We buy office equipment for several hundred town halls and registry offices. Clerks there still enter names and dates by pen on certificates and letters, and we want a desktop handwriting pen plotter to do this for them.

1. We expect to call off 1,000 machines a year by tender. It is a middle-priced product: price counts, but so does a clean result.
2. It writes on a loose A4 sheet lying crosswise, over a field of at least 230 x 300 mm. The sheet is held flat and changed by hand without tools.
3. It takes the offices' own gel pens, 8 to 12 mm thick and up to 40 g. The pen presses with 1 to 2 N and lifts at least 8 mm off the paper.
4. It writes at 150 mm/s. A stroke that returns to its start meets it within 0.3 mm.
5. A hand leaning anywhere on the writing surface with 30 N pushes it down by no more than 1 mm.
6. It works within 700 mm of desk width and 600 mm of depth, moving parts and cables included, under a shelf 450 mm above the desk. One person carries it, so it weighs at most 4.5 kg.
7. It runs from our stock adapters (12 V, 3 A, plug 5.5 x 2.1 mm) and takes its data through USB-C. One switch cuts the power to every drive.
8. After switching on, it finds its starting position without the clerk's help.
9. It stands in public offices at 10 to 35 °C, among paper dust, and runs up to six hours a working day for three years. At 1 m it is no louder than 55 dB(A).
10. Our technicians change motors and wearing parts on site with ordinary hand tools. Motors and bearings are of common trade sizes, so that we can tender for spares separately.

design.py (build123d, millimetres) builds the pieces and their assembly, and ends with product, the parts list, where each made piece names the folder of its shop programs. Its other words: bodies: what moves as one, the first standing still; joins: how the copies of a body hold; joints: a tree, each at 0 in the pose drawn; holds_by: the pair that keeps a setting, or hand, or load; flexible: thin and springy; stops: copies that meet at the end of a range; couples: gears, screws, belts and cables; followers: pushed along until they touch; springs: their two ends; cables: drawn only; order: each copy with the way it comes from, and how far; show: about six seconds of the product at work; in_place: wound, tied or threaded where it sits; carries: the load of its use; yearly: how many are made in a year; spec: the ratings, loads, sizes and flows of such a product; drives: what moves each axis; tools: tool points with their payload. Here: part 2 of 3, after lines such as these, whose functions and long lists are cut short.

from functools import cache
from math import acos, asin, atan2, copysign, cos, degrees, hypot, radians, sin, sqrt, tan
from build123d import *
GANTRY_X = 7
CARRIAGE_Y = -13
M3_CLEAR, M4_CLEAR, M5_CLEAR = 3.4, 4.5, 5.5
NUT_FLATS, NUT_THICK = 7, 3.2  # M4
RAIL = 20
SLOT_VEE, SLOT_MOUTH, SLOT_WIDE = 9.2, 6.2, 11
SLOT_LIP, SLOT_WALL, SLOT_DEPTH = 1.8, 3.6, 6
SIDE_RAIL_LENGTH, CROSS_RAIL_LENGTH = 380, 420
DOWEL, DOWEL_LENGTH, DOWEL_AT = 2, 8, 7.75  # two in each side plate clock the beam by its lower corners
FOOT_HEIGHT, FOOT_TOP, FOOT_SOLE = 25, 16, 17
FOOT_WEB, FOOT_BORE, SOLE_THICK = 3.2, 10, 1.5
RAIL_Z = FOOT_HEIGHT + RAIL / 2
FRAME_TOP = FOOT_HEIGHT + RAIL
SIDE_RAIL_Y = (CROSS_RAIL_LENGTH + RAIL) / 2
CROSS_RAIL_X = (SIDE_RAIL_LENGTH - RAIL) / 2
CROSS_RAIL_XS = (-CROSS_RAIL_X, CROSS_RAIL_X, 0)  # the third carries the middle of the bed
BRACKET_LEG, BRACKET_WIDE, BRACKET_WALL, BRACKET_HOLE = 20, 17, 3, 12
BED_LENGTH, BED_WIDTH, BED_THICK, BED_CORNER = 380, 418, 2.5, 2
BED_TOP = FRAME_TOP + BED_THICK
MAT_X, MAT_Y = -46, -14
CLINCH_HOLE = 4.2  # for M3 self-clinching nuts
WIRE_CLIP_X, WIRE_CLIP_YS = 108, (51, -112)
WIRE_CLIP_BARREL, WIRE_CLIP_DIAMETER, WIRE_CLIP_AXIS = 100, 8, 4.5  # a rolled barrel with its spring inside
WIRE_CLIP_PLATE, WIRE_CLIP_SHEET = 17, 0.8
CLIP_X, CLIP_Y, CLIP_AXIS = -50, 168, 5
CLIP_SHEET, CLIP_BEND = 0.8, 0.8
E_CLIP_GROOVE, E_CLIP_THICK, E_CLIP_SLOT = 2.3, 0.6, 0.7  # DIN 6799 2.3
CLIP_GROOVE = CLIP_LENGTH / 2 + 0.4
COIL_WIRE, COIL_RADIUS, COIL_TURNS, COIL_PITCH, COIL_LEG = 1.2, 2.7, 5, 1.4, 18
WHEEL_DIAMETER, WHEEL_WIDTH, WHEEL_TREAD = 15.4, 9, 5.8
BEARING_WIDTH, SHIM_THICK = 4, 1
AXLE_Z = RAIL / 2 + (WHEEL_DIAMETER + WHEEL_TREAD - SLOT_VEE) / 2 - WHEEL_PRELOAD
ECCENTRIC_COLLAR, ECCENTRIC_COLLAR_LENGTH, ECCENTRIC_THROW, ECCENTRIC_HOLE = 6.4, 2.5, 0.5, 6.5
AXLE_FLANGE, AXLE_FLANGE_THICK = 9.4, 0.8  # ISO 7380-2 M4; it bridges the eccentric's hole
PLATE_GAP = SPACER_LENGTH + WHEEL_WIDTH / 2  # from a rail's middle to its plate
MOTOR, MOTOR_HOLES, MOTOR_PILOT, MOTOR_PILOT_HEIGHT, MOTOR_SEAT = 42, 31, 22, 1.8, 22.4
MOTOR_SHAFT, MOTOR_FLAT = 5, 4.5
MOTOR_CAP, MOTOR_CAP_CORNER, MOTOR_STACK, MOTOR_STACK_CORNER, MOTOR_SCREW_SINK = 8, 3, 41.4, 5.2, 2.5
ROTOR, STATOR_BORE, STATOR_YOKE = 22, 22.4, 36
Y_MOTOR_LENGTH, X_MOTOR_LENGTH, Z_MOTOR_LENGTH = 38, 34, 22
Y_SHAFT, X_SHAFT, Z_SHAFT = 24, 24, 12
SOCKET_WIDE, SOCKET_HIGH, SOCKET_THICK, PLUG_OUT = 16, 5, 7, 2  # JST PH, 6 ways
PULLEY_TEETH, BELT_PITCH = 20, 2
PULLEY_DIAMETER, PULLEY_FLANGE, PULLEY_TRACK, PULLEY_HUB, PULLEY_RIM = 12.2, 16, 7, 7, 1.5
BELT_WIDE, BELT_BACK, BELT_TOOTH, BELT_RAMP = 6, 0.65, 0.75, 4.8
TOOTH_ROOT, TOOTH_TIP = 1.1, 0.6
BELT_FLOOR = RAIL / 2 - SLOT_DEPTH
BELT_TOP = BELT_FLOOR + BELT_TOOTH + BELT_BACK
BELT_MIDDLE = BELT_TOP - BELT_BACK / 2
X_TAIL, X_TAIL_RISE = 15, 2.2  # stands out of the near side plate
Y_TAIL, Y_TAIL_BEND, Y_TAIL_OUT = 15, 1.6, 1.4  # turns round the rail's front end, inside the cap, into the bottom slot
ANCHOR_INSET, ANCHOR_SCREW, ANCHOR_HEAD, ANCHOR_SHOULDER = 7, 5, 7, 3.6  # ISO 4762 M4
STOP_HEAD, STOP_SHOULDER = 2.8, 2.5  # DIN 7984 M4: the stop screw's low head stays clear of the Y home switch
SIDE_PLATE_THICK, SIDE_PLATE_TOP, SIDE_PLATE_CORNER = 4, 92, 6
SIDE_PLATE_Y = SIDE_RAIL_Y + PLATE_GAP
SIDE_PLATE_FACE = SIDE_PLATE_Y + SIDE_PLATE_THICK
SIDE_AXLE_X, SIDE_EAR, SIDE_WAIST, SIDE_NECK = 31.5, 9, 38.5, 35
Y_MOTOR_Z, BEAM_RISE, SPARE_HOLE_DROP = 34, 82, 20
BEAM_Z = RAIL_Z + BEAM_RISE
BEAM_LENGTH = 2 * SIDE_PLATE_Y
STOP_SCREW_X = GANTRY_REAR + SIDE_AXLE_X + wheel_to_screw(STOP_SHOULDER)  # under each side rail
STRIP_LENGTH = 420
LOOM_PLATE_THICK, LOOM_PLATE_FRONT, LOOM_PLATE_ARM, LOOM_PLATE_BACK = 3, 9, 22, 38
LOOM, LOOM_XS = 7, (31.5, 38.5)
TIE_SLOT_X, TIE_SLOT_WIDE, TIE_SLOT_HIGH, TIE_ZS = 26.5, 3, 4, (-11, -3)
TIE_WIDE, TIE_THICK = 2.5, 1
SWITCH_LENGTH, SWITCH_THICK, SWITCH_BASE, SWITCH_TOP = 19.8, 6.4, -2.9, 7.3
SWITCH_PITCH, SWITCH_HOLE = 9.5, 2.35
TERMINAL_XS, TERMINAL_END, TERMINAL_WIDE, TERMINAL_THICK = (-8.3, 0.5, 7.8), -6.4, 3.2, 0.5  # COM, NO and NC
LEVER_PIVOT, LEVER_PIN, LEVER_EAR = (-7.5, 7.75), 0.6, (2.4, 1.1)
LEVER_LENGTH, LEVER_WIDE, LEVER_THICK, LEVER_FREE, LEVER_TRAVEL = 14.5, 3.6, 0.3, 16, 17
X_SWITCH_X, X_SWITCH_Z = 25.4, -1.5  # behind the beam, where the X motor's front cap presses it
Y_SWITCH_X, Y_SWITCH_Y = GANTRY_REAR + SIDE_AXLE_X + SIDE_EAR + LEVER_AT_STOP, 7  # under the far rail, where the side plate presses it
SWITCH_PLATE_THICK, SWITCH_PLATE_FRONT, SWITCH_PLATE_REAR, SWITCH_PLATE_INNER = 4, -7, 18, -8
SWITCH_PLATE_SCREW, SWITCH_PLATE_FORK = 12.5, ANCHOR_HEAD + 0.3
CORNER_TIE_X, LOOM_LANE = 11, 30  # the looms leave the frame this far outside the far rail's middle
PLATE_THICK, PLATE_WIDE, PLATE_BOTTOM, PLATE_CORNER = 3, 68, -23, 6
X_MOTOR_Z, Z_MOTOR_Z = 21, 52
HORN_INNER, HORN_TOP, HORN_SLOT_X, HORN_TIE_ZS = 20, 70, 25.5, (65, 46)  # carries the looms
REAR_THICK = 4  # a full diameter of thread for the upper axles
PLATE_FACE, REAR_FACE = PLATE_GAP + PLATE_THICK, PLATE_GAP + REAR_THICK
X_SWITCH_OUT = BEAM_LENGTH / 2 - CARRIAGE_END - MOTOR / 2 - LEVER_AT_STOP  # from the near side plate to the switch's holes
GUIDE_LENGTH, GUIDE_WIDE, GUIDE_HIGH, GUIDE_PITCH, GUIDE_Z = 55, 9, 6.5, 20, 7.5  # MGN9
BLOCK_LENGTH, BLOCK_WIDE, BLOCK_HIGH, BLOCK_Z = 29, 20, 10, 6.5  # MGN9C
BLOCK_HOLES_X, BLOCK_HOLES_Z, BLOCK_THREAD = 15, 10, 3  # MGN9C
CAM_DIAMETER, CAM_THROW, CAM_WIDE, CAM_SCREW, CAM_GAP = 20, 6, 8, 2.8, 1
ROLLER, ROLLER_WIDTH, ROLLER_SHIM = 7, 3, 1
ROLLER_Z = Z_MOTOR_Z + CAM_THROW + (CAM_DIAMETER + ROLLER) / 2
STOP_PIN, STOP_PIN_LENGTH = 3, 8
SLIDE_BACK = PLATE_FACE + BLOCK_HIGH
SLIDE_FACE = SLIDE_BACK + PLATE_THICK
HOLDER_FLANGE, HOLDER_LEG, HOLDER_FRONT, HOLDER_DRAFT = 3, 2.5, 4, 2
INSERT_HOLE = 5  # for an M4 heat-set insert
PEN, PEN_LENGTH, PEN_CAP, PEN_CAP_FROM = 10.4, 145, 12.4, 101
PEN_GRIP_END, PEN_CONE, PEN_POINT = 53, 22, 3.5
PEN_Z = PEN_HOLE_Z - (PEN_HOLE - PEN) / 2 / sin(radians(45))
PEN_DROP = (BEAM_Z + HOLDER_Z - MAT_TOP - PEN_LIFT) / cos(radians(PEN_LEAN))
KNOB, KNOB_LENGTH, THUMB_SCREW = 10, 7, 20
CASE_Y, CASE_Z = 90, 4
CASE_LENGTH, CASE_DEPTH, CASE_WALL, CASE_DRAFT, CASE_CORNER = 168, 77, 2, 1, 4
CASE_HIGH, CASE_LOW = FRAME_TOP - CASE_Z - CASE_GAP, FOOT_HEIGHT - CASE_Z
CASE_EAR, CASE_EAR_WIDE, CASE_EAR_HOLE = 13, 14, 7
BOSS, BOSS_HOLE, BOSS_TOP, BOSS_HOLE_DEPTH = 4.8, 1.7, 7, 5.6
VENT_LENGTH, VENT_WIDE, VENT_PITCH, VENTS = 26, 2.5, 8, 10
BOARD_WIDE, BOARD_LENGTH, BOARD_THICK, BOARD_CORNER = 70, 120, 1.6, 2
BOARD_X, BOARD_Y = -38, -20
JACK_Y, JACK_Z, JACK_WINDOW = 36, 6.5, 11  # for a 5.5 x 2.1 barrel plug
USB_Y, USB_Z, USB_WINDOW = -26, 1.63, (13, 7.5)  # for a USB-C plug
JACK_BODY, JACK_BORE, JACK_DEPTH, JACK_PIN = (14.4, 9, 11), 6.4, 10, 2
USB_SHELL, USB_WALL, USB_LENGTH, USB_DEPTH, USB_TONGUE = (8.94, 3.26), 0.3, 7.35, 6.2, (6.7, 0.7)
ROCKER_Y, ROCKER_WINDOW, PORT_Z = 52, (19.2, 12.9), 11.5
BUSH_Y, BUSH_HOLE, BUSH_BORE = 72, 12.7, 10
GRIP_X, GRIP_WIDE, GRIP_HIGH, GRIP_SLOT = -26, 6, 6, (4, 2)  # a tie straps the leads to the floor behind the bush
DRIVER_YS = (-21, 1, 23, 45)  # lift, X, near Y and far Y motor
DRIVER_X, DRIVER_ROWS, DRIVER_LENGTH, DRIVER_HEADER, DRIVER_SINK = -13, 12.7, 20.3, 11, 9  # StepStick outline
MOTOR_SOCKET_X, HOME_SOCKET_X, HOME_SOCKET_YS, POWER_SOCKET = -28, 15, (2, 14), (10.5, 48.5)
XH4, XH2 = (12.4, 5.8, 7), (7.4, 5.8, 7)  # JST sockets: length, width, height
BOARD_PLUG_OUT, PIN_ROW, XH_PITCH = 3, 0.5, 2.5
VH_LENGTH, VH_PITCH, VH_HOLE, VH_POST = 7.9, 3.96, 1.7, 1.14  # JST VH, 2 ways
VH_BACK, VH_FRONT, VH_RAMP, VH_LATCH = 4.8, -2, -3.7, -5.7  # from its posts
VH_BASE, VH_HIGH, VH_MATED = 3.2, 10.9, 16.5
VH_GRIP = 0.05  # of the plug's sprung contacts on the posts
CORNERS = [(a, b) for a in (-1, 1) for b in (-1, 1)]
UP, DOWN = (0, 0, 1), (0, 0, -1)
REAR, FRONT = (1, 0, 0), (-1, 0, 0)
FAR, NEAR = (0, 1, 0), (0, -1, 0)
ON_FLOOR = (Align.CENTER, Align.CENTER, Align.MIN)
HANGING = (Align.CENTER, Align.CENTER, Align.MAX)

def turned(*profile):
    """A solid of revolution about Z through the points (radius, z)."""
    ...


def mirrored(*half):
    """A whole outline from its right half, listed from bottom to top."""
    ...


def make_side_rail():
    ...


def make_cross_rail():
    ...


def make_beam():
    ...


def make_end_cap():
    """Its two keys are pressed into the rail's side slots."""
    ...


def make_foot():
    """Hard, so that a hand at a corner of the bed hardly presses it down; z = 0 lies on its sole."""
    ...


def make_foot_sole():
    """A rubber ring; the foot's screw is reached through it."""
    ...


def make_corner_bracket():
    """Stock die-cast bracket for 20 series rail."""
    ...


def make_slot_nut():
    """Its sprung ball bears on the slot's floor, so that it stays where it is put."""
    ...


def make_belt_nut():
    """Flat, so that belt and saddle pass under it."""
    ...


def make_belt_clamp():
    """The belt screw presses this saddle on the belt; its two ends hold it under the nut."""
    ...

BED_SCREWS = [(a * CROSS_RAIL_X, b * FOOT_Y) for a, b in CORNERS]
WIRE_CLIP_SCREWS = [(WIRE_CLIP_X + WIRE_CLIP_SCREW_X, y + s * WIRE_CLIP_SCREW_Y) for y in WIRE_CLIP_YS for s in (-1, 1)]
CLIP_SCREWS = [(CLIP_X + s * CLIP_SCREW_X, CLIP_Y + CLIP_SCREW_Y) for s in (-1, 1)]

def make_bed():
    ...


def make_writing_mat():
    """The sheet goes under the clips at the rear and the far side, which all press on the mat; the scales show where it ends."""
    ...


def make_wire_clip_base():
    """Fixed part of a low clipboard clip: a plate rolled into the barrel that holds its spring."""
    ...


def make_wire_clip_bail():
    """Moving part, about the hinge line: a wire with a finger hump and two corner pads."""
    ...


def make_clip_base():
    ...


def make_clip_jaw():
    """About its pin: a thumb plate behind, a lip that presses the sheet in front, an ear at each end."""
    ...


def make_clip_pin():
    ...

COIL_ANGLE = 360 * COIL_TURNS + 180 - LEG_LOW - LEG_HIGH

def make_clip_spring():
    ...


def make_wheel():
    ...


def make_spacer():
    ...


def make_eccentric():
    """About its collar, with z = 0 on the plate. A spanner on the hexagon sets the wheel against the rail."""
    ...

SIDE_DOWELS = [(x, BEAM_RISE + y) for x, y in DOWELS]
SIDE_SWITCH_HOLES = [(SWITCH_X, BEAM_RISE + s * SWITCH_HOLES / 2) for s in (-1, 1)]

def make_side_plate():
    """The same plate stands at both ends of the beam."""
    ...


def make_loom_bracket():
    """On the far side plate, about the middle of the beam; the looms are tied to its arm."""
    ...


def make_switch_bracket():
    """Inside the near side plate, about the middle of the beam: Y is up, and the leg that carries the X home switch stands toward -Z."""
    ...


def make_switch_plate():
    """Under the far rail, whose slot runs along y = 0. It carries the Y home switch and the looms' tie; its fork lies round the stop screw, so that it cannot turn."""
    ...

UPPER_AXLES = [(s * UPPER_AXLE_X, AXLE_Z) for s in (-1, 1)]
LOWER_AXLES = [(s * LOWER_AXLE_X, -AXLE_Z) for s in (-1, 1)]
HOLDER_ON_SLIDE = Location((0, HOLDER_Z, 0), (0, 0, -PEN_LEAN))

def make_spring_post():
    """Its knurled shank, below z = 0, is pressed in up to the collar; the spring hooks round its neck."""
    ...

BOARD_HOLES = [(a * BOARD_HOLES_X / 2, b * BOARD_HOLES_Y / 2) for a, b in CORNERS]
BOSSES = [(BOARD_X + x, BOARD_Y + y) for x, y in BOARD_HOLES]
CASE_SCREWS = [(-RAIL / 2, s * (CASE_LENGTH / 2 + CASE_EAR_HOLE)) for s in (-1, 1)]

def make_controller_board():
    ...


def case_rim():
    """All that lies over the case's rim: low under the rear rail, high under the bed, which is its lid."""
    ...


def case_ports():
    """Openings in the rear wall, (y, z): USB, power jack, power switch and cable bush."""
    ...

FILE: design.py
def case_body():
    """The case's outside, with its two ears. The rear wall is square to the floor, the others have draft."""
    lean = CASE_HIGH * tan(radians(CASE_DRAFT))
    with BuildPart() as body:
        with BuildSketch():
            with Locations((2 * CASE_CORNER, 0)):
                RectangleRounded(CASE_DEPTH + 2 * CASE_CORNER - lean, CASE_LENGTH - 2 * lean, CASE_CORNER, align=(Align.MAX, Align.CENTER))
        extrude(amount=CASE_HIGH, taper=-CASE_DRAFT)
        fillet(body.faces().sort_by(Axis.Z)[0].edges(), CASE_WALL)
        split(bisect_by=Plane.YZ, keep=Keep.BOTTOM)
        with BuildSketch(Plane.XY.offset(CASE_LOW)):
            with Locations((-RAIL / 2, 0)):
                RectangleRounded(CASE_EAR_WIDE, CASE_LENGTH + 2 * CASE_EAR, 4)
        extrude(amount=-CASE_WALL - 0.5, taper=2)
        add(case_rim(), mode=Mode.SUBTRACT)
    return body.part


def case_room():
    """The room inside the case, less its four screw bosses."""
    lean = CASE_HIGH * tan(radians(CASE_DRAFT))
    with BuildPart() as room:
        with BuildSketch(Plane.XY.offset(CASE_WALL)) as floor:
            with Locations((-CASE_WALL - 0.3, 0)):
                Rectangle(CASE_DEPTH - 2 * CASE_WALL - lean - 0.3, CASE_LENGTH - 2 * (CASE_WALL + lean), align=(Align.MAX, Align.CENTER))
            fillet(floor.vertices().group_by(Axis.X)[0], CASE_CORNER - CASE_WALL)
            fillet(floor.vertices().group_by(Axis.X)[-1], 1)
        extrude(amount=CASE_HIGH, taper=-CASE_DRAFT)
        fillet(room.faces().sort_by(Axis.Z)[0].edges(), 0.8)
        with Locations(Plane.XY.offset(CASE_WALL)), Locations(*BOSSES):
            Cone(BOSS / 2 + 0.1, BOSS / 2, BOSS_TOP - CASE_WALL, align=ON_FLOOR, mode=Mode.SUBTRACT)
        with Locations(Plane.XY.offset(BOSS_TOP)), Locations(*BOSSES):
            Cone(BOSS_HOLE / 2 - 0.05, BOSS_HOLE / 2 + 0.05, BOSS_HOLE_DEPTH, align=HANGING)
    return room.part


def make_controller_case():
    with BuildPart() as case:
        add(case_body())
        add(case_room(), mode=Mode.SUBTRACT)
        extrude(Plane.YZ * case_ports(), amount=-2 * CASE_WALL, mode=Mode.SUBTRACT)
        with BuildSketch():
            with Locations((BOARD_X, BOARD_Y)), GridLocations(0, VENT_PITCH, 1, VENTS):
                SlotOverall(VENT_LENGTH, VENT_WIDE)
            with Locations((GRIP_X, BUSH_Y)), GridLocations(0, GRIP_WIDE + GRIP_SLOT[1], 1, 2):
                RectangleRounded(*GRIP_SLOT, 0.5)
        extrude(amount=CASE_WALL, mode=Mode.SUBTRACT)
        with Locations(*CASE_SCREWS):
            Hole(M4_CLEAR / 2)
    return case.part


# ======== Bought: fasteners and bearings


def screw(head, d, length, key, socket_from, socket_depth):
    """head: its outline (radius, z) from the shank up to the axis."""
    tip = 0.12 * d
    with BuildPart() as part:
        add(turned((0, -length), (d / 2 - tip, -length), (d / 2, tip - length), *head))
        with BuildSketch(Plane.XY.offset(socket_from)):
            RegularPolygon(key / 2, 6, major_radius=False)
        extrude(amount=-socket_depth, mode=Mode.SUBTRACT)
    return part.part


def make_button_screw(d, length):
    """ISO 7380."""
    r, k, key = 0.95 * d, 0.55 * d, {3: 2, 4: 2.5, 5: 3}[d]
    return screw([(d / 2, 0), (r, 0), (r, 0.15 * k), (0.9 * r, 0.4 * k), (0.7 * r, 0.72 * k), (0.42 * r, k), (0, k)], d, length, key, k, 0.6 * k)


def make_axle_screw(length):
    """ISO 7380-2 M4: a button head on a flange."""
    r, c, k = AXLE_FLANGE / 2, AXLE_FLANGE_THICK, 2.2
    return screw([(2, 0), (r, 0), (r, 0.6 * c), (r - 0.4, c), (3.5, c), (2.8, 0.75 * k), (1.7, k), (0, k)], 4, length, 2.5, k, 0.6 * k)


def make_cap_screw(d, length):
    """ISO 4762."""
    r, key = {2: (1.9, 1.5), 3: (2.75, 2.5), 4: (3.5, 3), 5: (4.25, 4)}[d]
    return screw([(d / 2, 0), (r, 0), (r, 0.9 * d), (0.9 * r, d), (0, d)], d, length, key, d, 0.55 * d)


def make_stop_screw():
    """DIN 7984 M4; its tip bears on the floor of the slot."""
    r = ANCHOR_HEAD / 2
    return screw([(2, 0), (r, 0), (r, STOP_SHOULDER), (r - STOP_HEAD + STOP_SHOULDER, STOP_HEAD), (0, STOP_HEAD)], 4, SLOT_DEPTH, 2.5, STOP_HEAD, 2.3)


def make_countersunk_screw(length):
    """ISO 10642 M3."""
    return screw([(1.5, -1.86), (3.36, 0), (0, 0)], 3, length, 2, 0, 1.3)


def make_set_screw(length):
    """ISO 4026 M3."""
    return screw([(1.5, 0), (0, 0)], 3, length, 1.5, 0, 1.5)


def make_pan_screw(d, length, point=0.36):
    """Pan head with a cross recess."""
    r, k = {2.2: (2.1, 1.8), 3: (2.75, 2.4)}[d]
    with BuildPart() as part:
        add(turned((0, -length), (max(d / 2 - point, 0.2), -length), (d / 2, point - length), (d / 2, 0), (r, 0), (r, 0.5 * k), (0.6 * r, k), (0, k)))
        with Locations((0, 0, k)), PolarLocations(0, 2, angular_range=180):
            Box(d, 0.25 * d, 0.6 * k, align=HANGING, mode=Mode.SUBTRACT)
    return part.part


def make_nut(d, height, collar=0):
    """Hexagon nut; a lock nut has a collar with a nylon ring."""
    r, flat, bevel = d / 2, {3: 5.5, 4: NUT_FLATS}[d] / 2, 0.12 * d
    with BuildPart() as nut:
        with BuildSketch():
            RegularPolygon(flat, 6, major_radius=False)
        extrude(amount=height + collar)
        crown = [(flat - 0.2, height), (0.8 * flat, height + collar), (r, height + collar)] if collar else [(r, height)]
        add(turned((r, 0), (flat - 0.05, 0), (1.17 * flat, bevel), (1.17 * flat, height - bevel), (flat - 0.05, height), *crown), mode=Mode.INTERSECT)
    return nut.part


def make_flange_nut():
    """M4 lock nut whose flange bridges the wide hole of the rear plate."""
    with BuildPart() as nut:
        add(turned((2, 0), (4.75, 0), (4.75, 0.7), (3.4, 1.4), (2, 1.4)))
        with Locations((0, 0, 0.7)):
            add(make_nut(4, NUT_THICK, 1.8))
    return nut.part


def make_clinch_nut():
    """M3; its shank, below z = 0, is pressed into the bed."""
    return turned((1.5, -0.9), (CLINCH_HOLE / 2, -0.9), (CLINCH_HOLE / 2, 0), (3.15, 0), (3.15, 1.5), (1.5, 1.5))


def make_insert():
    """M4 heat-set insert, as long as the holder's front is thick."""
    return turned((2, -HOLDER_FRONT), (INSERT_HOLE / 2, -HOLDER_FRONT), (INSERT_HOLE / 2, 0), (2, 0))


def make_dowel():
    """ISO 2338."""
    with BuildPart() as dowel:
        Cylinder(DOWEL / 2, DOWEL_LENGTH, align=ON_FLOOR)
        chamfer(dowel.edges().filter_by(GeomType.CIRCLE), 0.2)
    return dowel.part


def make_ring(bore, outside, thick):
    """A washer, a shim or the inner ring of a bearing."""
    with BuildPart() as ring:
        Cylinder(outside / 2, thick, align=ON_FLOOR)
        Hole(bore / 2)
    return ring.part


def make_outer_ring(inner, outside, width):
    """Outer ring of a ball bearing, with its shields."""
    land, bore = outside / 2 - 0.55, inner / 2 + 0.01
    return turned((bore, 0.3), (land, 0.3), (land, 0), (outside / 2, 0), (outside / 2, width), (land, width), (land, width - 0.3), (bore, width - 0.3))


def make_e_clip():
    with BuildPart() as clip:
        with BuildSketch():
            Circle(3)
            Circle(E_CLIP_GROOVE / 2, mode=Mode.SUBTRACT)
            Polygon((0, -0.9), (3.2, -1.4), (3.2, 1.4), (0, 0.9), align=None, mode=Mode.SUBTRACT)
        extrude(amount=E_CLIP_THICK)
    return clip.part


def make_stop_pin():
    """Slotted spring pin, ISO 8752."""
    with BuildPart() as pin:
        Cylinder(STOP_PIN / 2, STOP_PIN_LENGTH, align=ON_FLOOR)
        chamfer(pin.edges().filter_by(GeomType.CIRCLE), 0.3)
        Hole(0.9)
        Box(STOP_PIN, 0.3, STOP_PIN_LENGTH, align=(Align.MAX, Align.CENTER, Align.MIN), mode=Mode.SUBTRACT)
    return pin.part


def make_thumb_screw():
    with BuildPart() as thumb:
        Cylinder(KNOB / 2, KNOB_LENGTH, align=ON_FLOOR)
        chamfer(thumb.edges().filter_by(GeomType.CIRCLE), 0.6)
        with PolarLocations(KNOB / 2 + 0.2, 12):
            Hole(0.7)
        add(turned((0, -THUMB_SCREW), (1.5, -THUMB_SCREW), (2, 0.5 - THUMB_SCREW), (2, 0), (0, 0)))
    return thumb.part


# ======== Bought: motors and drive


def motor_stack(length):
    """Where the laminated stack lies between the two caps: (front, back)."""
    cap = min(MOTOR_CAP, length / 3)
    return -cap, cap - length


def make_motor_case(length):
    """NEMA 17 face at z = 0: two caps round a stack with eight poles. The socket looks to +X."""
    front, back = motor_stack(length)
    with BuildPart() as case:
        for top, bottom, side, corner in ((0, front, MOTOR, MOTOR_CAP_CORNER), (front, back, MOTOR_STACK, MOTOR_STACK_CORNER), (back, -length, MOTOR, MOTOR_CAP_CORNER)):
            with BuildSketch(Plane.XY.offset(bottom)) as face:
                Rectangle(side, side)
                chamfer(face.vertices(), corner)
                fillet(face.vertices(), 2)
            extrude(amount=top - bottom)
        Cylinder(MOTOR_PILOT / 2, MOTOR_PILOT_HEIGHT, align=ON_FLOOR)
        with Locations((MOTOR / 2, 0, -length)):
            Box(SOCKET_HIGH, SOCKET_WIDE, SOCKET_THICK, align=(Align.MIN, Align.CENTER, Align.MIN))
            with Locations((0, 0, SOCKET_THICK / 2)):
                Box(SOCKET_HIGH, SOCKET_WIDE - 2, SOCKET_THICK - 2.4, align=(Align.MIN, Align.CENTER, Align.CENTER), mode=Mode.SUBTRACT)
        with BuildSketch(Plane.XY.offset(back - 3)):
            Circle(STATOR_YOKE / 2)
        extrude(amount=front - back + 6, mode=Mode.SUBTRACT)
        with BuildSketch(Plane.XY.offset(back)):
            with PolarLocations(0, 8):
                Rectangle(STATOR_YOKE / 2 + 0.5, 3.6, align=(Align.MIN, Align.CENTER))
                Polygon((0, 0), (12.3, -3.9), (12.3, 3.9), align=None)
            Circle(STATOR_BORE / 2, mode=Mode.SUBTRACT)
        extrude(amount=front - back)
        with Locations((0, 0, -length / 2)):
            Cylinder(8, length - 2, mode=Mode.SUBTRACT)  # seats of the two 625 bearings
        Hole(4)
        with Locations(Plane.YX.offset(length)), GridLocations(MOTOR_HOLES, MOTOR_HOLES, 2, 2):
            CounterBoreHole(1.5, 3, MOTOR_SCREW_SINK)
    return case.part


def make_motor_winding(length):
    """Eight coils on one insulator."""
    front, back = motor_stack(length)
    with BuildPart() as winding:
        with BuildSketch(Plane.XY.offset(back - 2.5)):
            with PolarLocations(14.8, 8):
                Rectangle(4, 8.6)
        extrude(amount=front - back + 5)
        with BuildSketch(Plane.XY.offset(back - 2.5)):
            Circle(17.2)
            Circle(16, mode=Mode.SUBTRACT)
        extrude(amount=1)
        with BuildSketch(Plane.XY.offset(back)):
            with PolarLocations(14.8, 8):
                Rectangle(5, 3.6)
        extrude(amount=front - back, mode=Mode.SUBTRACT)
    return winding.part


def make_motor_rotor(length, shaft):
    """Two rotor halves between two bearings; the shaft's flat looks to +Y."""
    front, back = motor_stack(length)
    r = MOTOR_SHAFT / 2
    half = [(r, 1), (7.95, 1), (7.95, 5), (4, 5), (4, -front), (ROTOR / 2, -front), (ROTOR / 2, length / 2 - 0.4), (9, length / 2 - 0.4)]
    with BuildPart() as rotor:
        add(turned((0, 0.5 - length), (r, 0.5 - length), *[(x, z - length) for x, z in half], *[(x, -z) for x, z in reversed(half)],
                   (r, shaft - 0.4), (r - 0.4, shaft), (0, shaft)))
        with Locations((0, MOTOR_FLAT - r, shaft)):
            Box(MOTOR_SHAFT, 1, shaft - 4, align=(Align.CENTER, Align.MIN, Align.MAX), mode=Mode.SUBTRACT)
    return rotor.part


def make_motor_plug():
    """JST PH plug, 6 ways; it comes from +X and stops at x = 0."""
    with BuildPart() as plug:
        Box(SOCKET_HIGH + PLUG_OUT, SOCKET_WIDE - 2.1, SOCKET_THICK - 2.5, align=(Align.MIN, Align.CENTER, Align.CENTER))
        with Locations((SOCKET_HIGH + PLUG_OUT, 0)):
            Box(1, SOCKET_WIDE - 0.5, SOCKET_THICK - 2.5, align=(Align.MAX, Align.CENTER, Align.CENTER))
    return plug.part


PULLEY_SCREW_Z = -(PULLEY_TRACK + PULLEY_HUB) / 2


def make_pulley():
    """About the middle of its teeth; the hub lies below, with set screws from +Y and +X."""
    with BuildPart() as pulley:
        with BuildSketch():
            Circle(PULLEY_DIAMETER / 2)
            with PolarLocations(PULLEY_DIAMETER / 2, PULLEY_TEETH):
                SlotOverall(2 * BELT_TOOTH + 0.2, TOOTH_ROOT + 0.1, mode=Mode.SUBTRACT)
        extrude(amount=PULLEY_TRACK / 2, both=True)
        with Locations((0, 0, PULLEY_TRACK / 2)):
            Cylinder(PULLEY_FLANGE / 2, PULLEY_RIM, align=ON_FLOOR)
        with Locations((0, 0, -PULLEY_TRACK / 2)):
            Cylinder(PULLEY_FLANGE / 2, PULLEY_HUB, align=HANGING)
        Hole(MOTOR_SHAFT / 2)
        with Locations(*[Plane((0, 0, PULLEY_SCREW_Z), z_dir=way) for way in (FAR, REAR)]):
            Cylinder(1.5, PULLEY_FLANGE, align=ON_FLOOR, mode=Mode.SUBTRACT)  # M3
    return pulley.part


def belt_along(path, toothed, pitch):
    """A belt seen from the side. The middle of its back follows the path; teeth stand to the right of its toothed stretch."""
    half = BELT_BACK / 2
    places = [k * pitch / toothed.length for k in range(int(toothed.length / pitch) + 1)]
    with BuildSketch() as side:
        with BuildLine():
            offset(path, half, side=Side.BOTH, kind=Kind.INTERSECTION)
        make_face()
        with Locations(*[Location(toothed @ u, (0, 0, toothed.tangent_angle_at(u))) for u in places]):
            Polygon(*mirrored((TOOTH_TIP / 2, -half - BELT_TOOTH), (TOOTH_ROOT / 2, -half), (TOOTH_ROOT / 2, 0)), align=None)
    return side.sketch


def belt_run(length, tail):
    """The belt where it lies in the top slot, teeth down, with the tail that it is pulled tight by; (x, y) about the middle of the rail."""
    land = BELT_TOP - BELT_BACK
    tooth = [(-TOOTH_ROOT / 2, land), (-TOOTH_TIP / 2, BELT_FLOOR), (TOOTH_TIP / 2, BELT_FLOOR), (TOOTH_ROOT / 2, land)]
    teeth = [(start + x + (BELT_PITCH - length) / 2, y) for start in range(0, int(length), BELT_PITCH) for x, y in tooth]
    with BuildPart() as belt:
        with BuildSketch():
            Polygon((-length / 2, BELT_TOP), (-length / 2, land), *teeth, (length / 2, land), (length / 2, BELT_TOP), align=None)
            add(belt_along(tail, tail, BELT_PITCH))
        extrude(amount=BELT_WIDE / 2, both=True)
    return belt.part


def make_y_belt():
    """With the front cap off, its tail comes out of the bottom slot and stands 27 mm clear of the rail."""
    end = -SIDE_RAIL_LENGTH / 2
    with BuildLine() as tail:
        FilletPolyline((end + Y_TAIL, -BELT_MIDDLE), (end - Y_TAIL_OUT, -BELT_MIDDLE), (end - Y_TAIL_OUT, BELT_MIDDLE), (end + BELT_PITCH, BELT_MIDDLE), radius=Y_TAIL_BEND)
    return belt_run(SIDE_RAIL_LENGTH - BELT_PITCH, tail.wire())


def make_x_belt():
    """Its tail climbs over the beam screw's head, through the slot of the near side plate."""
    end, length = BEAM_LENGTH / 2, BEAM_LENGTH - 5
    with BuildLine() as tail:
        FilletPolyline((length / 2 - BELT_PITCH / 2, BELT_MIDDLE), (end - 1.8, BELT_MIDDLE), (end, BELT_MIDDLE + 1.5),
                       (end + SIDE_PLATE_THICK + X_TAIL, BELT_MIDDLE + X_TAIL_RISE), radius=Y_TAIL_BEND)
    return belt_run(length, tail.wire())


def make_belt_loop(axle_x, pulley_z):
    """The belt where it leaves the slot, passes under both upper wheels and climbs over the pulley."""
    half = BELT_BACK / 2
    on_wheel, on_pulley = WHEEL_DIAMETER / 2 + half, PULLEY_DIAMETER / 2 + half
    way = atan2(pulley_z - AXLE_Z, -axle_x) + acos((on_wheel + on_pulley) / hypot(axle_x, pulley_z - AXLE_Z))
    leave = Vector(axle_x + on_wheel * cos(way), AXLE_Z + on_wheel * sin(way))
    meet = Vector(-on_pulley * cos(way), pulley_z - on_pulley * sin(way))
    with BuildLine() as path:
        top = TangentArc((0, pulley_z + on_pulley), meet, tangent=(1, 0))
        span = Line(meet, leave)
        under = TangentArc(leave, (axle_x, AXLE_Z - on_wheel), tangent=span % 1)
        TangentArc(under @ 1, (axle_x + BELT_RAMP, BELT_TOP + half), tangent=(1, 0))
    with BuildPart() as belt:
        with BuildSketch():
            add(belt_along(path.wire(), Wire([top, span, under]), radians(360 / PULLEY_TEETH) * on_pulley))
            split(bisect_by=Plane.YZ)
            mirror(about=Plane.YZ)
        extrude(amount=BELT_WIDE / 2, both=True)
    return belt.part


def make_guide_rail():
    with BuildPart() as rail:
        Box(GUIDE_WIDE, GUIDE_LENGTH, GUIDE_HIGH, align=ON_FLOOR)
        with Locations(Plane.XZ), Locations((0, GUIDE_HIGH - 2)), GridLocations(GUIDE_WIDE, 0, 2, 1):
            Hole(0.8)
        with Locations((0, 0, GUIDE_HIGH)), GridLocations(0, GUIDE_PITCH, 1, 3):
            CounterBoreHole(1.75, 3, 3.5)
    return rail.part


def make_guide_block():
    """z = 0 is the foot of its rail."""
    with BuildPart() as block:
        with Locations((0, 0, BLOCK_HIGH)):
            Box(BLOCK_WIDE, BLOCK_LENGTH, BLOCK_HIGH - 2, align=HANGING)
        Box(GUIDE_WIDE + 0.06, BLOCK_LENGTH, GUIDE_HIGH + 0.03, align=ON_FLOOR, mode=Mode.SUBTRACT)
        with Locations(Plane.XZ), Locations((0, GUIDE_HIGH - 2)), GridLocations(GUIDE_WIDE, 0, 2, 1):
            Cylinder(0.77, BLOCK_LENGTH)  # the rows of balls
        with Locations((0, 0, BLOCK_HIGH)), GridLocations(BLOCK_HOLES_X, BLOCK_HOLES_Z, 2, 2):
            Hole(1.5, BLOCK_THREAD)  # M3
    return block.part


# ======== Bought: electrics and pen


def make_switch_body():
    """Micro switch, lying on its side on z = 0: the lever looks to +Y, three solder terminals to -Y."""
    with BuildPart() as body:
        with BuildSketch():
            with Locations((0, SWITCH_BASE)):
                Rectangle(SWITCH_LENGTH, SWITCH_TOP - SWITCH_BASE, align=(Align.CENTER, Align.MIN))
            with Locations((LEVER_PIVOT[0], SWITCH_TOP)):
                Rectangle(*LEVER_EAR, align=(Align.CENTER, Align.MIN))
        extrude(amount=SWITCH_THICK)
        with Locations((LEVER_PIVOT[0], SWITCH_TOP, SWITCH_THICK / 2)):
            Box(*LEVER_EAR, LEVER_WIDE + 0.1, align=(Align.CENTER, Align.MIN, Align.CENTER), mode=Mode.SUBTRACT)
        with Locations(*[(x, SWITCH_BASE, SWITCH_THICK / 2) for x in TERMINAL_XS]):
            Box(TERMINAL_THICK, SWITCH_BASE - TERMINAL_END, TERMINAL_WIDE, align=(Align.CENTER, Align.MAX, Align.CENTER))
        with Locations(LEVER_PIVOT):
            Hole(LEVER_PIN / 2 + 0.03)
        with GridLocations(SWITCH_PITCH, 0, 2, 1):
            Hole(SWITCH_HOLE / 2)
    return body.part


def make_switch_lever():
    with BuildPart() as lever:
        with Locations((*LEVER_PIVOT, SWITCH_THICK / 2)):
            Cylinder(LEVER_PIN / 2, SWITCH_THICK)
            Box(LEVER_LENGTH, LEVER_THICK, LEVER_WIDE, rotation=(0, 0, LEVER_FREE), align=(Align.MIN, Align.CENTER, Align.CENTER))
    return lever.part


def make_power_socket():
    """JST B2P-VH-B about its two posts; the wall with the lock ramp stands toward -X."""
    wall = VH_RAMP + 0.7
    with BuildPart() as socket:
        with Locations((VH_FRONT, 0)):
            Box(VH_BACK - VH_FRONT, VH_LENGTH, VH_BASE, align=(Align.MIN, Align.CENTER, Align.MIN))
        with BuildSketch(Plane.XZ):
            Polygon((VH_FRONT, 0), (VH_FRONT, VH_HIGH), (wall, VH_HIGH), (VH_RAMP, VH_HIGH - 2.5), (wall, VH_HIGH - 2.5), (wall, 0), align=None)
        extrude(amount=VH_LENGTH / 2 - 1.2, both=True)
        with GridLocations(0, VH_PITCH, 1, 2):
            Box(VH_POST, VH_POST, VH_HIGH, align=ON_FLOOR)
    return socket.part


def make_power_plug():
    """JST VHR-2N as mated, with its latch over the socket's wall."""
    with BuildPart() as plug:
        with Locations((VH_FRONT, 0, VH_BASE)):
            Box(VH_BACK - VH_FRONT, VH_LENGTH, VH_MATED - VH_BASE, align=(Align.MIN, Align.CENTER, Align.MIN))
        with BuildSketch(Plane.XZ):
            Polygon((VH_FRONT, VH_HIGH + 0.5), (VH_FRONT, VH_HIGH + 2), (VH_RAMP, VH_HIGH + 2), (VH_LATCH + 1, VH_MATED), (VH_LATCH, VH_MATED),
                    (VH_RAMP - 1.2, VH_HIGH + 1), (VH_RAMP - 1.2, VH_HIGH - 4), (VH_RAMP, VH_HIGH - 4), (VH_RAMP, VH_HIGH + 0.5), align=None)
        extrude(amount=VH_LENGTH / 2 - 1.2, both=True)
        with GridLocations(0, VH_PITCH, 1, 2):
            Box(VH_POST - VH_GRIP, VH_POST, VH_HIGH + 1, align=ON_FLOOR, mode=Mode.SUBTRACT)
    return plug.part


def make_board_socket(length, wide, high):
    """Top-entry JST socket along Y; two slots in its front wall key the plug."""
    with BuildPart() as socket:
        Box(wide, length, high, align=ON_FLOOR)
        with Locations((0, 0, high)):
            Box(wide - 1.6, length - 1.6, high - 2, align=HANGING, mode=Mode.SUBTRACT)
            with Locations((wide / 2, 0)), GridLocations(0, length - 4, 1, 2):
                Box(2, 1.2, high - 3, align=HANGING, mode=Mode.SUBTRACT)
    return socket.part


def make_board_plug(length, wide, high):
    with BuildPart() as plug:
        with Locations((0, 0, high + BOARD_PLUG_OUT)):
            Box(wide - 1.7, length - 1.7, high + BOARD_PLUG_OUT - 2, align=HANGING)
            Box(wide - 1.7, length, 1, align=HANGING)
            with Locations((wide / 2 - 1, 0)), GridLocations(0, length - 4, 1, 2):
                Box(1.6, 1, high - 1, align=HANGING)
    return plug.part


def make_power_jack():
    """Barrel jack, standing on z = 0 with its mouth at x = 0; the plug comes from +X."""
    with BuildPart() as jack:
        Box(*JACK_BODY, align=(Align.MAX, Align.CENTER, Align.MIN))
        with Locations(Plane((0, 0, JACK_Z), z_dir=REAR)):
            Hole(JACK_BORE / 2, JACK_DEPTH)
            Cylinder(JACK_PIN / 2, JACK_DEPTH + 1, align=HANGING)
    return jack.part


def make_usb_socket():
    """USB-C socket, standing on z = 0 with its mouth at x = 0; the plug comes from +X."""
    wide, high = USB_SHELL
    with BuildPart() as socket:
        with BuildSketch(Plane.YZ):
            with Locations((0, USB_Z)):
                RectangleRounded(wide, high, 1.2)
        extrude(amount=-USB_LENGTH)
        with BuildSketch(Plane.YZ):
            with Locations((0, USB_Z)):
                RectangleRounded(wide - 2 * USB_WALL, high - 2 * USB_WALL, 1.2 - USB_WALL)
                Rectangle(*USB_TONGUE, mode=Mode.SUBTRACT)
        extrude(amount=-USB_DEPTH, mode=Mode.SUBTRACT)
    return socket.part


def make_stepper_driver():
    """A driver module on its two rows of headers."""
    with BuildPart() as driver:
        with GridLocations(DRIVER_ROWS, 0, 2, 1):
            Box(2.5, DRIVER_LENGTH, DRIVER_HEADER, align=ON_FLOOR)
        with Locations((0, 0, DRIVER_HEADER)):
            Box(DRIVER_ROWS + 2.5, DRIVER_LENGTH, BOARD_THICK, align=ON_FLOOR)
    return driver.part


def make_driver_sink():
    with BuildPart() as sink:
        Box(DRIVER_SINK, DRIVER_SINK + 3, DRIVER_SINK, align=ON_FLOOR)
        with Locations((0, 0, 1.5)), GridLocations(2.05, 0, 4, 1):
            Box(1.25, DRIVER_SINK + 3, DRIVER_SINK, align=ON_FLOOR, mode=Mode.SUBTRACT)
    return sink.part


def make_rocker_switch():
    with BuildPart() as switch:
        Box(21, 15, 2, align=ON_FLOOR)
        Box(19, 12.7, 11, align=HANGING)
        with BuildSketch(Plane.XZ):
            Polygon((-8.3, 2), (8.3, 2), (8.3, 5), (0, 3.1), (-8.3, 3.1), align=None)
        extrude(amount=5, both=True)
        with Locations((0, 0, -11)), GridLocations(7, 0, 2, 1):
            Box(0.8, 4.8, 6.1, align=HANGING)
        with Locations((0, 0, -CASE_WALL - 0.3)):
            Box(20, 5, 2, align=HANGING)  # its two catches
    return switch.part


def make_cable_bush():
    """Open snap-in bush, with a rim outside and a barb behind the wall; the leads go in through its slit."""
    r, bore = BUSH_HOLE / 2 - 0.05, BUSH_BORE / 2
    with BuildPart() as bush:
        add(turned((bore, -6), (r - 0.4, -6), (r + 0.45, -2.4), (r, -2.4), (r, 0), (r + 1.2, 0), (r + 1.2, 1), (bore + 0.8, 1.6), (bore, 0.8)))
        Box(3, BUSH_HOLE, 20, align=(Align.CENTER, Align.MIN, Align.CENTER), mode=Mode.SUBTRACT)
    return bush.part


def make_slot_cover():
    """Snap-in strip along X; z = 0 is the face of the rail."""
    mouth, vee = SLOT_MOUTH / 2 - 0.05, (SLOT_VEE - SLOT_MOUTH) / 2
    leg = [(mouth - 0.6, -1), (mouth - 0.6, -2.6), (mouth - 0.2, -2.6), (mouth + 0.4, -SLOT_LIP), (mouth, -SLOT_LIP), (mouth, -vee), (mouth + vee - 0.2, -0.2)]
    with BuildPart() as strip:
        with BuildSketch(Plane.YZ):
            Polygon(*mirrored(*leg), align=None)
        extrude(amount=STRIP_LENGTH / 2, both=True)
    return strip.part


def make_cable_tie(wide, deep):
    """Drawn tight round a plate's edge and its cables; the loop's inside is wide x deep."""
    with BuildPart() as tie:
        with BuildSketch():
            RectangleRounded(wide + 2 * TIE_THICK, deep + 2 * TIE_THICK, TIE_THICK + 0.1)
            Rectangle(wide, deep, mode=Mode.SUBTRACT)
        extrude(amount=TIE_WIDE / 2, both=True)
        with Locations((0, deep / 2 + TIE_THICK)):
            Box(4.5, 2.5, 4.5, align=(Align.CENTER, Align.MIN, Align.CENTER))
    return tie.part


def make_pen_grip():
    """The pen stands on its point at z = 0."""
    r = PEN / 2
    return turned((1.1, PEN_POINT), (1.6, PEN_POINT), (3.6, 11), (r + 0.3, PEN_CONE), (r + 0.3, PEN_CONE + 5), (r - 0.2, 38), (r, PEN_GRIP_END),
                  (3, PEN_GRIP_END), (3, 16), (1.1, 12))


def make_pen_barrel():
    r, top = PEN / 2, PEN_LENGTH - 4
    return turned((3.6, PEN_GRIP_END), (r, PEN_GRIP_END), (r, top), (0, top), (0, top - 3), (3.6, top - 3))


def make_pen_refill():
    return turned((0, 0), (0.3, 0), (1.1, PEN_POINT - 1), (1.1, 12), (2.8, 17), (2.8, PEN_LENGTH - 7), (0, PEN_LENGTH - 7))


def make_pen_cap():
    """Posted on the barrel's end, with its pocket clip toward +Y."""
    r, top = PEN_CAP / 2, PEN_LENGTH
    with BuildPart() as cap:
        add(turned((PEN / 2, PEN_CAP_FROM), (r - 0.3, PEN_CAP_FROM), (r - 0.3, top - 3), (r - 2, top), (0, top), (0, top - 4), (PEN / 2, top - 4)))
        with BuildSketch(Plane.YZ):
            Polygon((r - 0.7, top - 8), (r + 0.8, top - 8), (r + 0.8, PEN_CAP_FROM - 9), (r + 1.8, PEN_CAP_FROM - 7), (r + 2, top - 6), (r - 0.7, top - 4), align=None)
        extrude(amount=1.8, both=True)
    return cap.part


def make_pen_ring():
    return make_ring(PEN_CAP - 0.6, PEN_CAP, 1.4)


# ======== Places


def facing(origin, z, x=None):
    return Location(Plane(origin, x_dir=x, z_dir=z))


TURN_OVER = Rot(180, 0, 0)
# The inner face of each side plate, near one first: z looks at the rail, Y is up.
SIDES = [facing((GANTRY_X, -SIDE_PLATE_Y, RAIL_Z), FAR, FRONT), facing((GANTRY_X, SIDE_PLATE_Y, RAIL_Z), NEAR, REAR)]
# The middle of the beam at the carriage: z looks to the front, Y is up.
CARRIAGE = facing((GANTRY_X, CARRIAGE_Y, BEAM_Z), FRONT, NEAR)
HOLDER = CARRIAGE * Pos(0, 0, SLIDE_FACE) * HOLDER_ON_SLIDE
PEN_PLACE = HOLDER * facing((0, -PEN_DROP, PEN_Z), FAR, UP) * Rot(0, 0, 180)
CASE = Pos(SIDE_RAIL_LENGTH / 2, CASE_Y, CASE_Z)
BOARD = CASE * Pos(BOARD_X, BOARD_Y, BOSS_TOP)
DRIVERS = [BOARD * Pos(DRIVER_X, y, BOARD_THICK) for y in DRIVER_YS]
MOTOR_SOCKETS = [BOARD * Pos(MOTOR_SOCKET_X, y, BOARD_THICK) for y in DRIVER_YS]
HOME_SOCKETS = [BOARD * Pos(HOME_SOCKET_X, y, BOARD_THICK) for y in HOME_SOCKET_YS]
SWITCH_SOCKET = BOARD * Pos(*POWER_SOCKET, BOARD_THICK)
ROCKER = CASE * facing((0, ROCKER_Y, PORT_Z), REAR, FAR)
BUSH = CASE * facing((0, BUSH_Y, PORT_Z), REAR, FAR)

CLIP = Pos(CLIP_X, CLIP_Y, BED_TOP)
CLIP_HINGE = facing((CLIP_X, CLIP_Y, BED_TOP + CLIP_AXIS), REAR, FAR)
CLIP_SPRING = CLIP_HINGE * Pos(0, 0, -COIL_PITCH * COIL_ANGLE / 720)

# Axles, each on the face of its plate with z toward the wheel; the rear one of a pair comes second.
Y_UPPER = [facing((GANTRY_X + a * SIDE_AXLE_X, b * SIDE_PLATE_Y, RAIL_Z + AXLE_Z), (0, -b, 0), REAR) for b in (-1, 1) for a in (-1, 1)]
Y_LOWER = [Pos(0, 0, -2 * AXLE_Z) * axle for axle in Y_UPPER]
X_UPPER = [CARRIAGE * facing((x, y, PLATE_GAP), DOWN, REAR) for x, y in UPPER_AXLES]
X_LOWER = [CARRIAGE * facing((x, y, PLATE_GAP), DOWN, (x, 0, 0)) for x, y in LOWER_AXLES]
WHEELS = [axle * Pos(0, 0, PLATE_GAP) for axle in Y_UPPER + Y_LOWER + X_UPPER + X_LOWER]
BEARINGS = [wheel * turn * Pos(0, 0, SHIM_THICK / 2) for wheel in WHEELS for turn in (Pos(), TURN_OVER)]
ACROSS = Pos(0, 0, 2 * PLATE_GAP) * TURN_OVER  # from the front plate to the rear one
OFF_CENTRE = Pos(-ECCENTRIC_THROW, 0, 0)

# Motor faces, with the socket along X.
Y_MOTORS = [facing((GANTRY_X, b * SIDE_PLATE_FACE, RAIL_Z + Y_MOTOR_Z), (0, -b, 0), REAR) for b in (-1, 1)]
X_MOTOR = CARRIAGE * facing((0, X_MOTOR_Z, -REAR_FACE), UP, FRONT)
Z_MOTOR = CARRIAGE * facing((0, Z_MOTOR_Z, PLATE_GAP), UP, FRONT)
MOTORS = [(Y_MOTORS[0], Y_MOTOR_LENGTH), (Y_MOTORS[1], Y_MOTOR_LENGTH), (X_MOTOR, X_MOTOR_LENGTH), (Z_MOTOR, Z_MOTOR_LENGTH)]
MOTOR_SCREWS = [(a * MOTOR_HOLES / 2, b * MOTOR_HOLES / 2) for a, b in CORNERS]
PLUGS = [motor * Pos(MOTOR / 2, 0, SOCKET_THICK / 2 - length) for motor, length in MOTORS]
PULLEYS = [*[motor * Pos(0, 0, SIDE_PLATE_THICK + PLATE_GAP) for motor in Y_MOTORS], X_MOTOR * Pos(0, 0, REAR_FACE)]
CAM = CARRIAGE * Pos(0, Z_MOTOR_Z, PLATE_FACE + CAM_GAP)
ROLLER_PLACE = CARRIAGE * Pos(0, ROLLER_Z, SLIDE_BACK) * TURN_OVER
SWITCH_PLATE = Pos(Y_SWITCH_X, SIDE_RAIL_Y, FOOT_HEIGHT - SWITCH_PLATE_THICK)
# The X home switch, then the Y one, and the seats of their screws' heads.
SWITCHES = [facing((GANTRY_X + X_SWITCH_X, X_SWITCH_OUT - SIDE_PLATE_Y, BEAM_Z + X_SWITCH_Z), FRONT, UP), SWITCH_PLATE * facing((0, Y_SWITCH_Y, -SWITCH_THICK), UP, FAR)]
SWITCH_SCREWS = [face * Pos(s * SWITCH_PITCH / 2, 0, 0) for face in (SWITCHES[0] * Pos(0, 0, SWITCH_THICK), SWITCHES[1] * TURN_OVER) for s in (-1, 1)]

# Slot nuts, each on the face of its rail with X along the slot.
BED_NUTS = [facing((x, y, FRAME_TOP), UP, FAR) for x, y in BED_SCREWS]
FOOT_NUTS = [facing((x, y, FOOT_HEIGHT), DOWN, FAR) for x, y in BED_SCREWS]
INSIDE_X, INSIDE_Y = CROSS_RAIL_X - RAIL / 2, SIDE_RAIL_Y - RAIL / 2
BRACKETS = [facing((a * INSIDE_X, b * INSIDE_Y, RAIL_Z), (0, 0, a * b), (-a, 0, 0)) for a, b in CORNERS]
CROSS_NUTS = [facing((a * INSIDE_X, b * (INSIDE_Y - BRACKET_HOLE), RAIL_Z), (-a, 0, 0), FAR) for a, b in CORNERS]
SIDE_NUTS = [facing((a * (INSIDE_X - BRACKET_HOLE), b * INSIDE_Y, RAIL_Z), (0, -b, 0), REAR) for a, b in CORNERS]
CASE_NUTS = [CASE * facing((x, y, CASE_LOW), DOWN, FAR) for x, y in CASE_SCREWS]
SWITCH_NUT = facing((Y_SWITCH_X + SWITCH_PLATE_SCREW, SIDE_RAIL_Y, FOOT_HEIGHT), DOWN, REAR)
STOP_NUTS = [facing((STOP_SCREW_X, b * SIDE_RAIL_Y, FOOT_HEIGHT), DOWN, REAR) for b in (-1, 1)]
ANCHORS = [*[facing((a * (SIDE_RAIL_LENGTH / 2 - ANCHOR_INSET), b * SIDE_RAIL_Y, FRAME_TOP), UP, REAR) for a, b in CORNERS],
           *[facing((GANTRY_X, b * (SIDE_PLATE_Y - ANCHOR_INSET), BEAM_Z + RAIL / 2), UP, FAR) for b in (-1, 1)]]

# Cable ties: the loop's inside, and its place.
LOOM_TIE = (LOOM_XS[1] + LOOM / 2 - TIE_SLOT_X - TIE_SLOT_WIDE / 2, LOOM_PLATE_THICK + LOOM)
HORN_TIE = (PLATE_WIDE / 2 - HORN_SLOT_X - TIE_SLOT_WIDE / 2, REAR_THICK + LOOM)
CASE_TIE = (GRIP_WIDE, CASE_WALL + GRIP_HIGH)
CASE_TIE_PLACE = CASE * facing((GRIP_X, BUSH_Y, CASE_TIE[1] / 2), REAR, FAR)
CORNER_TIE = (2 * LOOM, SWITCH_PLATE_THICK + LOOM)
CORNER_TIE_PLACE = SWITCH_PLATE * facing((CORNER_TIE_X, LOOM_LANE, SWITCH_PLATE_THICK - CORNER_TIE[1] / 2), REAR, FAR)
LOOM_TIES = [Pos(GANTRY_X + TIE_SLOT_X + (TIE_SLOT_WIDE + LOOM_TIE[0]) / 2, SIDE_PLATE_FACE + LOOM_TIE[1] / 2, BEAM_Z + z) for z in TIE_ZS]
HORN_Y = CARRIAGE_Y + (PLATE_WIDE - HORN_TIE[0]) / 2
HORN_TIES = [facing((GANTRY_X + PLATE_GAP + REAR_THICK / 2 + s * LOOM / 2, HORN_Y, BEAM_Z + z), UP, (0, -s, 0)) for s, z in zip((-1, 1), HORN_TIE_ZS)]


if __name__ == "__main__":
    side_rail, cross_rail, end_cap, foot, foot_sole = make_side_rail(), make_cross_rail(), make_end_cap(), make_foot(), make_foot_sole()
    corner_bracket, slot_nut, side_plate = make_corner_bracket(), make_slot_nut(), make_side_plate()
    wire_clip_base, wire_clip_bail, e_clip = make_wire_clip_base(), make_wire_clip_bail(), make_e_clip()
    wheel, spacer, eccentric, spring_post = make_wheel(), make_spacer(), make_eccentric(), make_spring_post()
    inner_ring, outer_ring, shim = make_ring(4, 5.6, BEARING_WIDTH), make_outer_ring(5.6, 9, BEARING_WIDTH), make_ring(4.05, 6, SHIM_THICK)
    washer, lock_nut, flange_nut = make_ring(4.3, 9, 0.8), make_nut(4, NUT_THICK, 1.8), make_flange_nut()
    pulley, pulley_screw = make_pulley(), make_set_screw(5)
    y_case, y_winding, y_rotor = make_motor_case(Y_MOTOR_LENGTH), make_motor_winding(Y_MOTOR_LENGTH), make_motor_rotor(Y_MOTOR_LENGTH, Y_SHAFT)
    y_tie_screw, x_tie_screw, z_tie_screw, board_screw = make_pan_screw(3, 30), make_pan_screw(3, 26), make_pan_screw(3, 15), make_pan_screw(2.2, 6.5, 1.8)
    y_belt, y_belt_loop, belt_nut, belt_clamp = make_y_belt(), make_belt_loop(SIDE_AXLE_X, Y_MOTOR_Z), make_belt_nut(), make_belt_clamp()
    plug, switch_body, switch_lever, pen_ring = make_motor_plug(), make_switch_body(), make_switch_lever(), make_pen_ring()
    loom_tie, horn_tie, stop_pin, roller_shim = make_cable_tie(*LOOM_TIE), make_cable_tie(*HORN_TIE), make_stop_pin(), make_ring(3.05, 4.5, ROLLER_SHIM)
    sunk_m3x5, sunk_m3x8, clip_nut, dowel = make_countersunk_screw(5), make_countersunk_screw(8), make_clinch_nut(), make_dowel()
    driver, driver_sink = make_stepper_driver(), make_driver_sink()
    motor_socket, motor_lead_plug, home_socket, home_lead_plug = make_board_socket(*XH4), make_board_plug(*XH4), make_board_socket(*XH2), make_board_plug(*XH2)
    m3x6, m3x8, m4x8, m5x16 = [make_button_screw(*size) for size in ((3, 6), (3, 8), (4, 8), (5, 16))]
    m4x25, m4x30, m4x40 = [make_axle_screw(length) for length in (25, 30, 40)]
    cap_m2x10, cap_m3x6, cap_m4x20, cap_m5x25 = [make_cap_screw(*size) for size in ((2, 10), (3, 6), (4, 20), (5, 25))]
    belt_screw, stop_screw = make_cap_screw(4, ANCHOR_SCREW), make_stop_screw()

    assembly = Compound(children=[
        *[facing((0, b * SIDE_RAIL_Y, RAIL_Z), REAR, (0, b, 0)) * side_rail for b in (-1, 1)],  # Side rail
        *[facing((x, 0, RAIL_Z), FAR, REAR) * cross_rail for x in CROSS_RAIL_XS],  # Cross rail
        *[facing((x, b * (SIDE_RAIL_Y + RAIL / 2 - SLOT_DEPTH), RAIL_Z), (0, b, 0)) * cap_m5x25 for x in CROSS_RAIL_XS for b in (-1, 1)],  # Corner screw
        *[place * slot_nut for place in BED_NUTS + FOOT_NUTS + CROSS_NUTS + SIDE_NUTS + CASE_NUTS + [SWITCH_NUT] + STOP_NUTS],  # Slot nut
        *[place * stop_screw for place in STOP_NUTS],  # Stop screw
        *[place * corner_bracket for place in BRACKETS],  # Corner bracket
        *[place * Pos(0, 0, BRACKET_WALL) * m4x8 for place in CROSS_NUTS + SIDE_NUTS],  # Bracket screw
        *[Pos(x, y, 0) * foot_sole for x, y in BED_SCREWS],  # Foot sole
        *[Pos(x, y, SOLE_THICK) * foot for x, y in BED_SCREWS],  # Foot
        *[place * Pos(0, 0, FOOT_WEB) * washer for place in FOOT_NUTS],  # Washer
        *[place * Pos(0, 0, FOOT_WEB + 0.8) * m4x8 for place in FOOT_NUTS],  # Foot screw
        *[facing((a * SIDE_RAIL_LENGTH / 2, b * SIDE_RAIL_Y, RAIL_Z), (a, 0, 0), FAR) * end_cap for a, b in CORNERS],  # End cap
        Pos(0, 0, FRAME_TOP) * make_bed(),  # Bed-1
        *[place * Pos(0, 0, BED_THICK) * m4x8 for place in BED_NUTS],  # Bed screw
        Pos(MAT_X, MAT_Y, BED_TOP) * make_writing_mat(),  # Writing mat-1

        *[Pos(WIRE_CLIP_X, y, BED_TOP) * wire_clip_base for y in WIRE_CLIP_YS],  # Wire clip base
        *[Pos(WIRE_CLIP_X, y, BED_TOP + WIRE_CLIP_AXIS) * wire_clip_bail for y in WIRE_CLIP_YS],  # Wire clip bail
        *[Pos(x, y, BED_TOP + WIRE_CLIP_SHEET) * m3x6 for x, y in WIRE_CLIP_SCREWS],  # Clip screw
        CLIP * make_clip_base(),  # Clip base-1
        *[Pos(x, y, BED_TOP + CLIP_SHEET) * m3x6 for x, y in CLIP_SCREWS],  # Clip screw
        *[Pos(x, y, FRAME_TOP) * TURN_OVER * clip_nut for x, y in WIRE_CLIP_SCREWS + CLIP_SCREWS],  # Clip nut
        CLIP * Pos(0, 0, CLIP_AXIS) * make_clip_jaw(),  # Clip jaw-1
        CLIP_HINGE * make_clip_pin(),  # Clip pin-1
        CLIP_SPRING * make_clip_spring(),  # Clip spring-1
        *[CLIP_HINGE * turn * Pos(0, 0, CLIP_GROOVE + 0.05) * e_clip for turn in (Pos(), TURN_OVER)],  # E-clip

        CASE * make_controller_case(),  # Controller case-1
        BOARD * make_controller_board(),  # Controller board-1
        BOARD * Pos(BOARD_WIDE / 2, JACK_Y, BOARD_THICK) * make_power_jack(),  # Power jack-1
        BOARD * Pos(BOARD_WIDE / 2, USB_Y, BOARD_THICK) * make_usb_socket(),  # USB socket-1
        *[BOARD * Pos(x, y, BOARD_THICK) * board_screw for x, y in BOARD_HOLES],  # Board screw
        *[place * driver for place in DRIVERS],  # Stepper driver
        *[place * Pos(0, 0, DRIVER_HEADER + BOARD_THICK) * driver_sink for place in DRIVERS],  # Driver heat sink
        *[place * motor_socket for place in MOTOR_SOCKETS],  # Motor socket
        *[place * motor_lead_plug for place in MOTOR_SOCKETS],  # Motor lead plug
        *[place * home_socket for place in HOME_SOCKETS],  # Home socket
        *[place * home_lead_plug for place in HOME_SOCKETS],  # Home lead plug
        SWITCH_SOCKET * make_power_socket(),  # Power socket-1
        SWITCH_SOCKET * make_power_plug(),  # Power lead plug-1
        ROCKER * make_rocker_switch(),  # Power switch-1
        BUSH * make_cable_bush(),  # Cable bush-1
        CASE_TIE_PLACE * make_cable_tie(*CASE_TIE),  # Case tie-1
        *[place * Pos(0, 0, CASE_WALL + 0.5) * m4x8 for place in CASE_NUTS],  # Case screw
        SWITCH_PLATE * make_switch_plate(),  # Switch plate-1
        SWITCH_NUT * Pos(0, 0, SWITCH_PLATE_THICK) * m4x8,  # Switch plate screw-1
        CORNER_TIE_PLACE * make_cable_tie(*CORNER_TIE),  # Corner tie-1
        *[place * switch_body for place in SWITCHES],  # Home switch
        *[place * switch_lever for place in SWITCHES],  # Home switch lever
        *[place * cap_m2x10 for place in SWITCH_SCREWS],  # Switch screw

        facing((GANTRY_X, 0, BEAM_Z), NEAR, REAR) * make_beam(),  # Beam-1
        *[facing((GANTRY_X, y, RAIL_Z), NEAR, REAR) * side_plate for y in (-SIDE_PLATE_Y, SIDE_PLATE_FACE)],  # Side plate
        *[facing((GANTRY_X, b * SIDE_PLATE_FACE, BEAM_Z), (0, b, 0)) * m5x16 for b in (-1, 1)],  # Beam screw
        *[side * Pos(x, y, -SIDE_PLATE_THICK) * dowel for side in SIDES for x, y in SIDE_DOWELS],  # Beam dowel
        facing((GANTRY_X + RAIL / 2, 0, BEAM_Z), REAR, FAR) * make_slot_cover(),  # Slot cover-1
        *[motor * y_case for motor in Y_MOTORS],  # Y motor
        *[motor * y_winding for motor in Y_MOTORS],  # Y motor winding
        *[motor * y_rotor for motor in Y_MOTORS],  # Y motor rotor
        *[motor * Pos(x, y, MOTOR_SCREW_SINK - Y_MOTOR_LENGTH) * TURN_OVER * y_tie_screw for motor in Y_MOTORS for x, y in MOTOR_SCREWS],  # Y motor tie screw
        *[motor * Pos(x, y, SIDE_PLATE_THICK) * m3x8 for motor in Y_MOTORS for x, y in MOTOR_SCREWS],  # Y motor screw
        facing((GANTRY_X, -SIDE_PLATE_Y, BEAM_Z), NEAR, REAR) * make_switch_bracket(),  # Switch bracket-1
        *[facing((GANTRY_X + x, -SIDE_PLATE_FACE, RAIL_Z + z), NEAR) * m3x6 for x, z in SIDE_SWITCH_HOLES],  # Switch bracket screw
        facing((GANTRY_X, SIDE_PLATE_FACE + LOOM_PLATE_THICK, BEAM_Z), NEAR, REAR) * make_loom_bracket(),  # Loom bracket-1
        *[SIDES[1] * Pos(x, y, 0) * m3x8 for x, y in SIDE_SWITCH_HOLES],  # Loom bracket screw
        *[place * loom_tie for place in LOOM_TIES],  # Loom tie

        *[place * wheel for place in WHEELS],  # Wheel
        *[place * outer_ring for place in BEARINGS],  # Wheel bearing outer
        *[place * inner_ring for place in BEARINGS],  # Wheel bearing inner
        *[place * Pos(0, 0, -SHIM_THICK / 2) * shim for place in WHEELS],  # Wheel shim
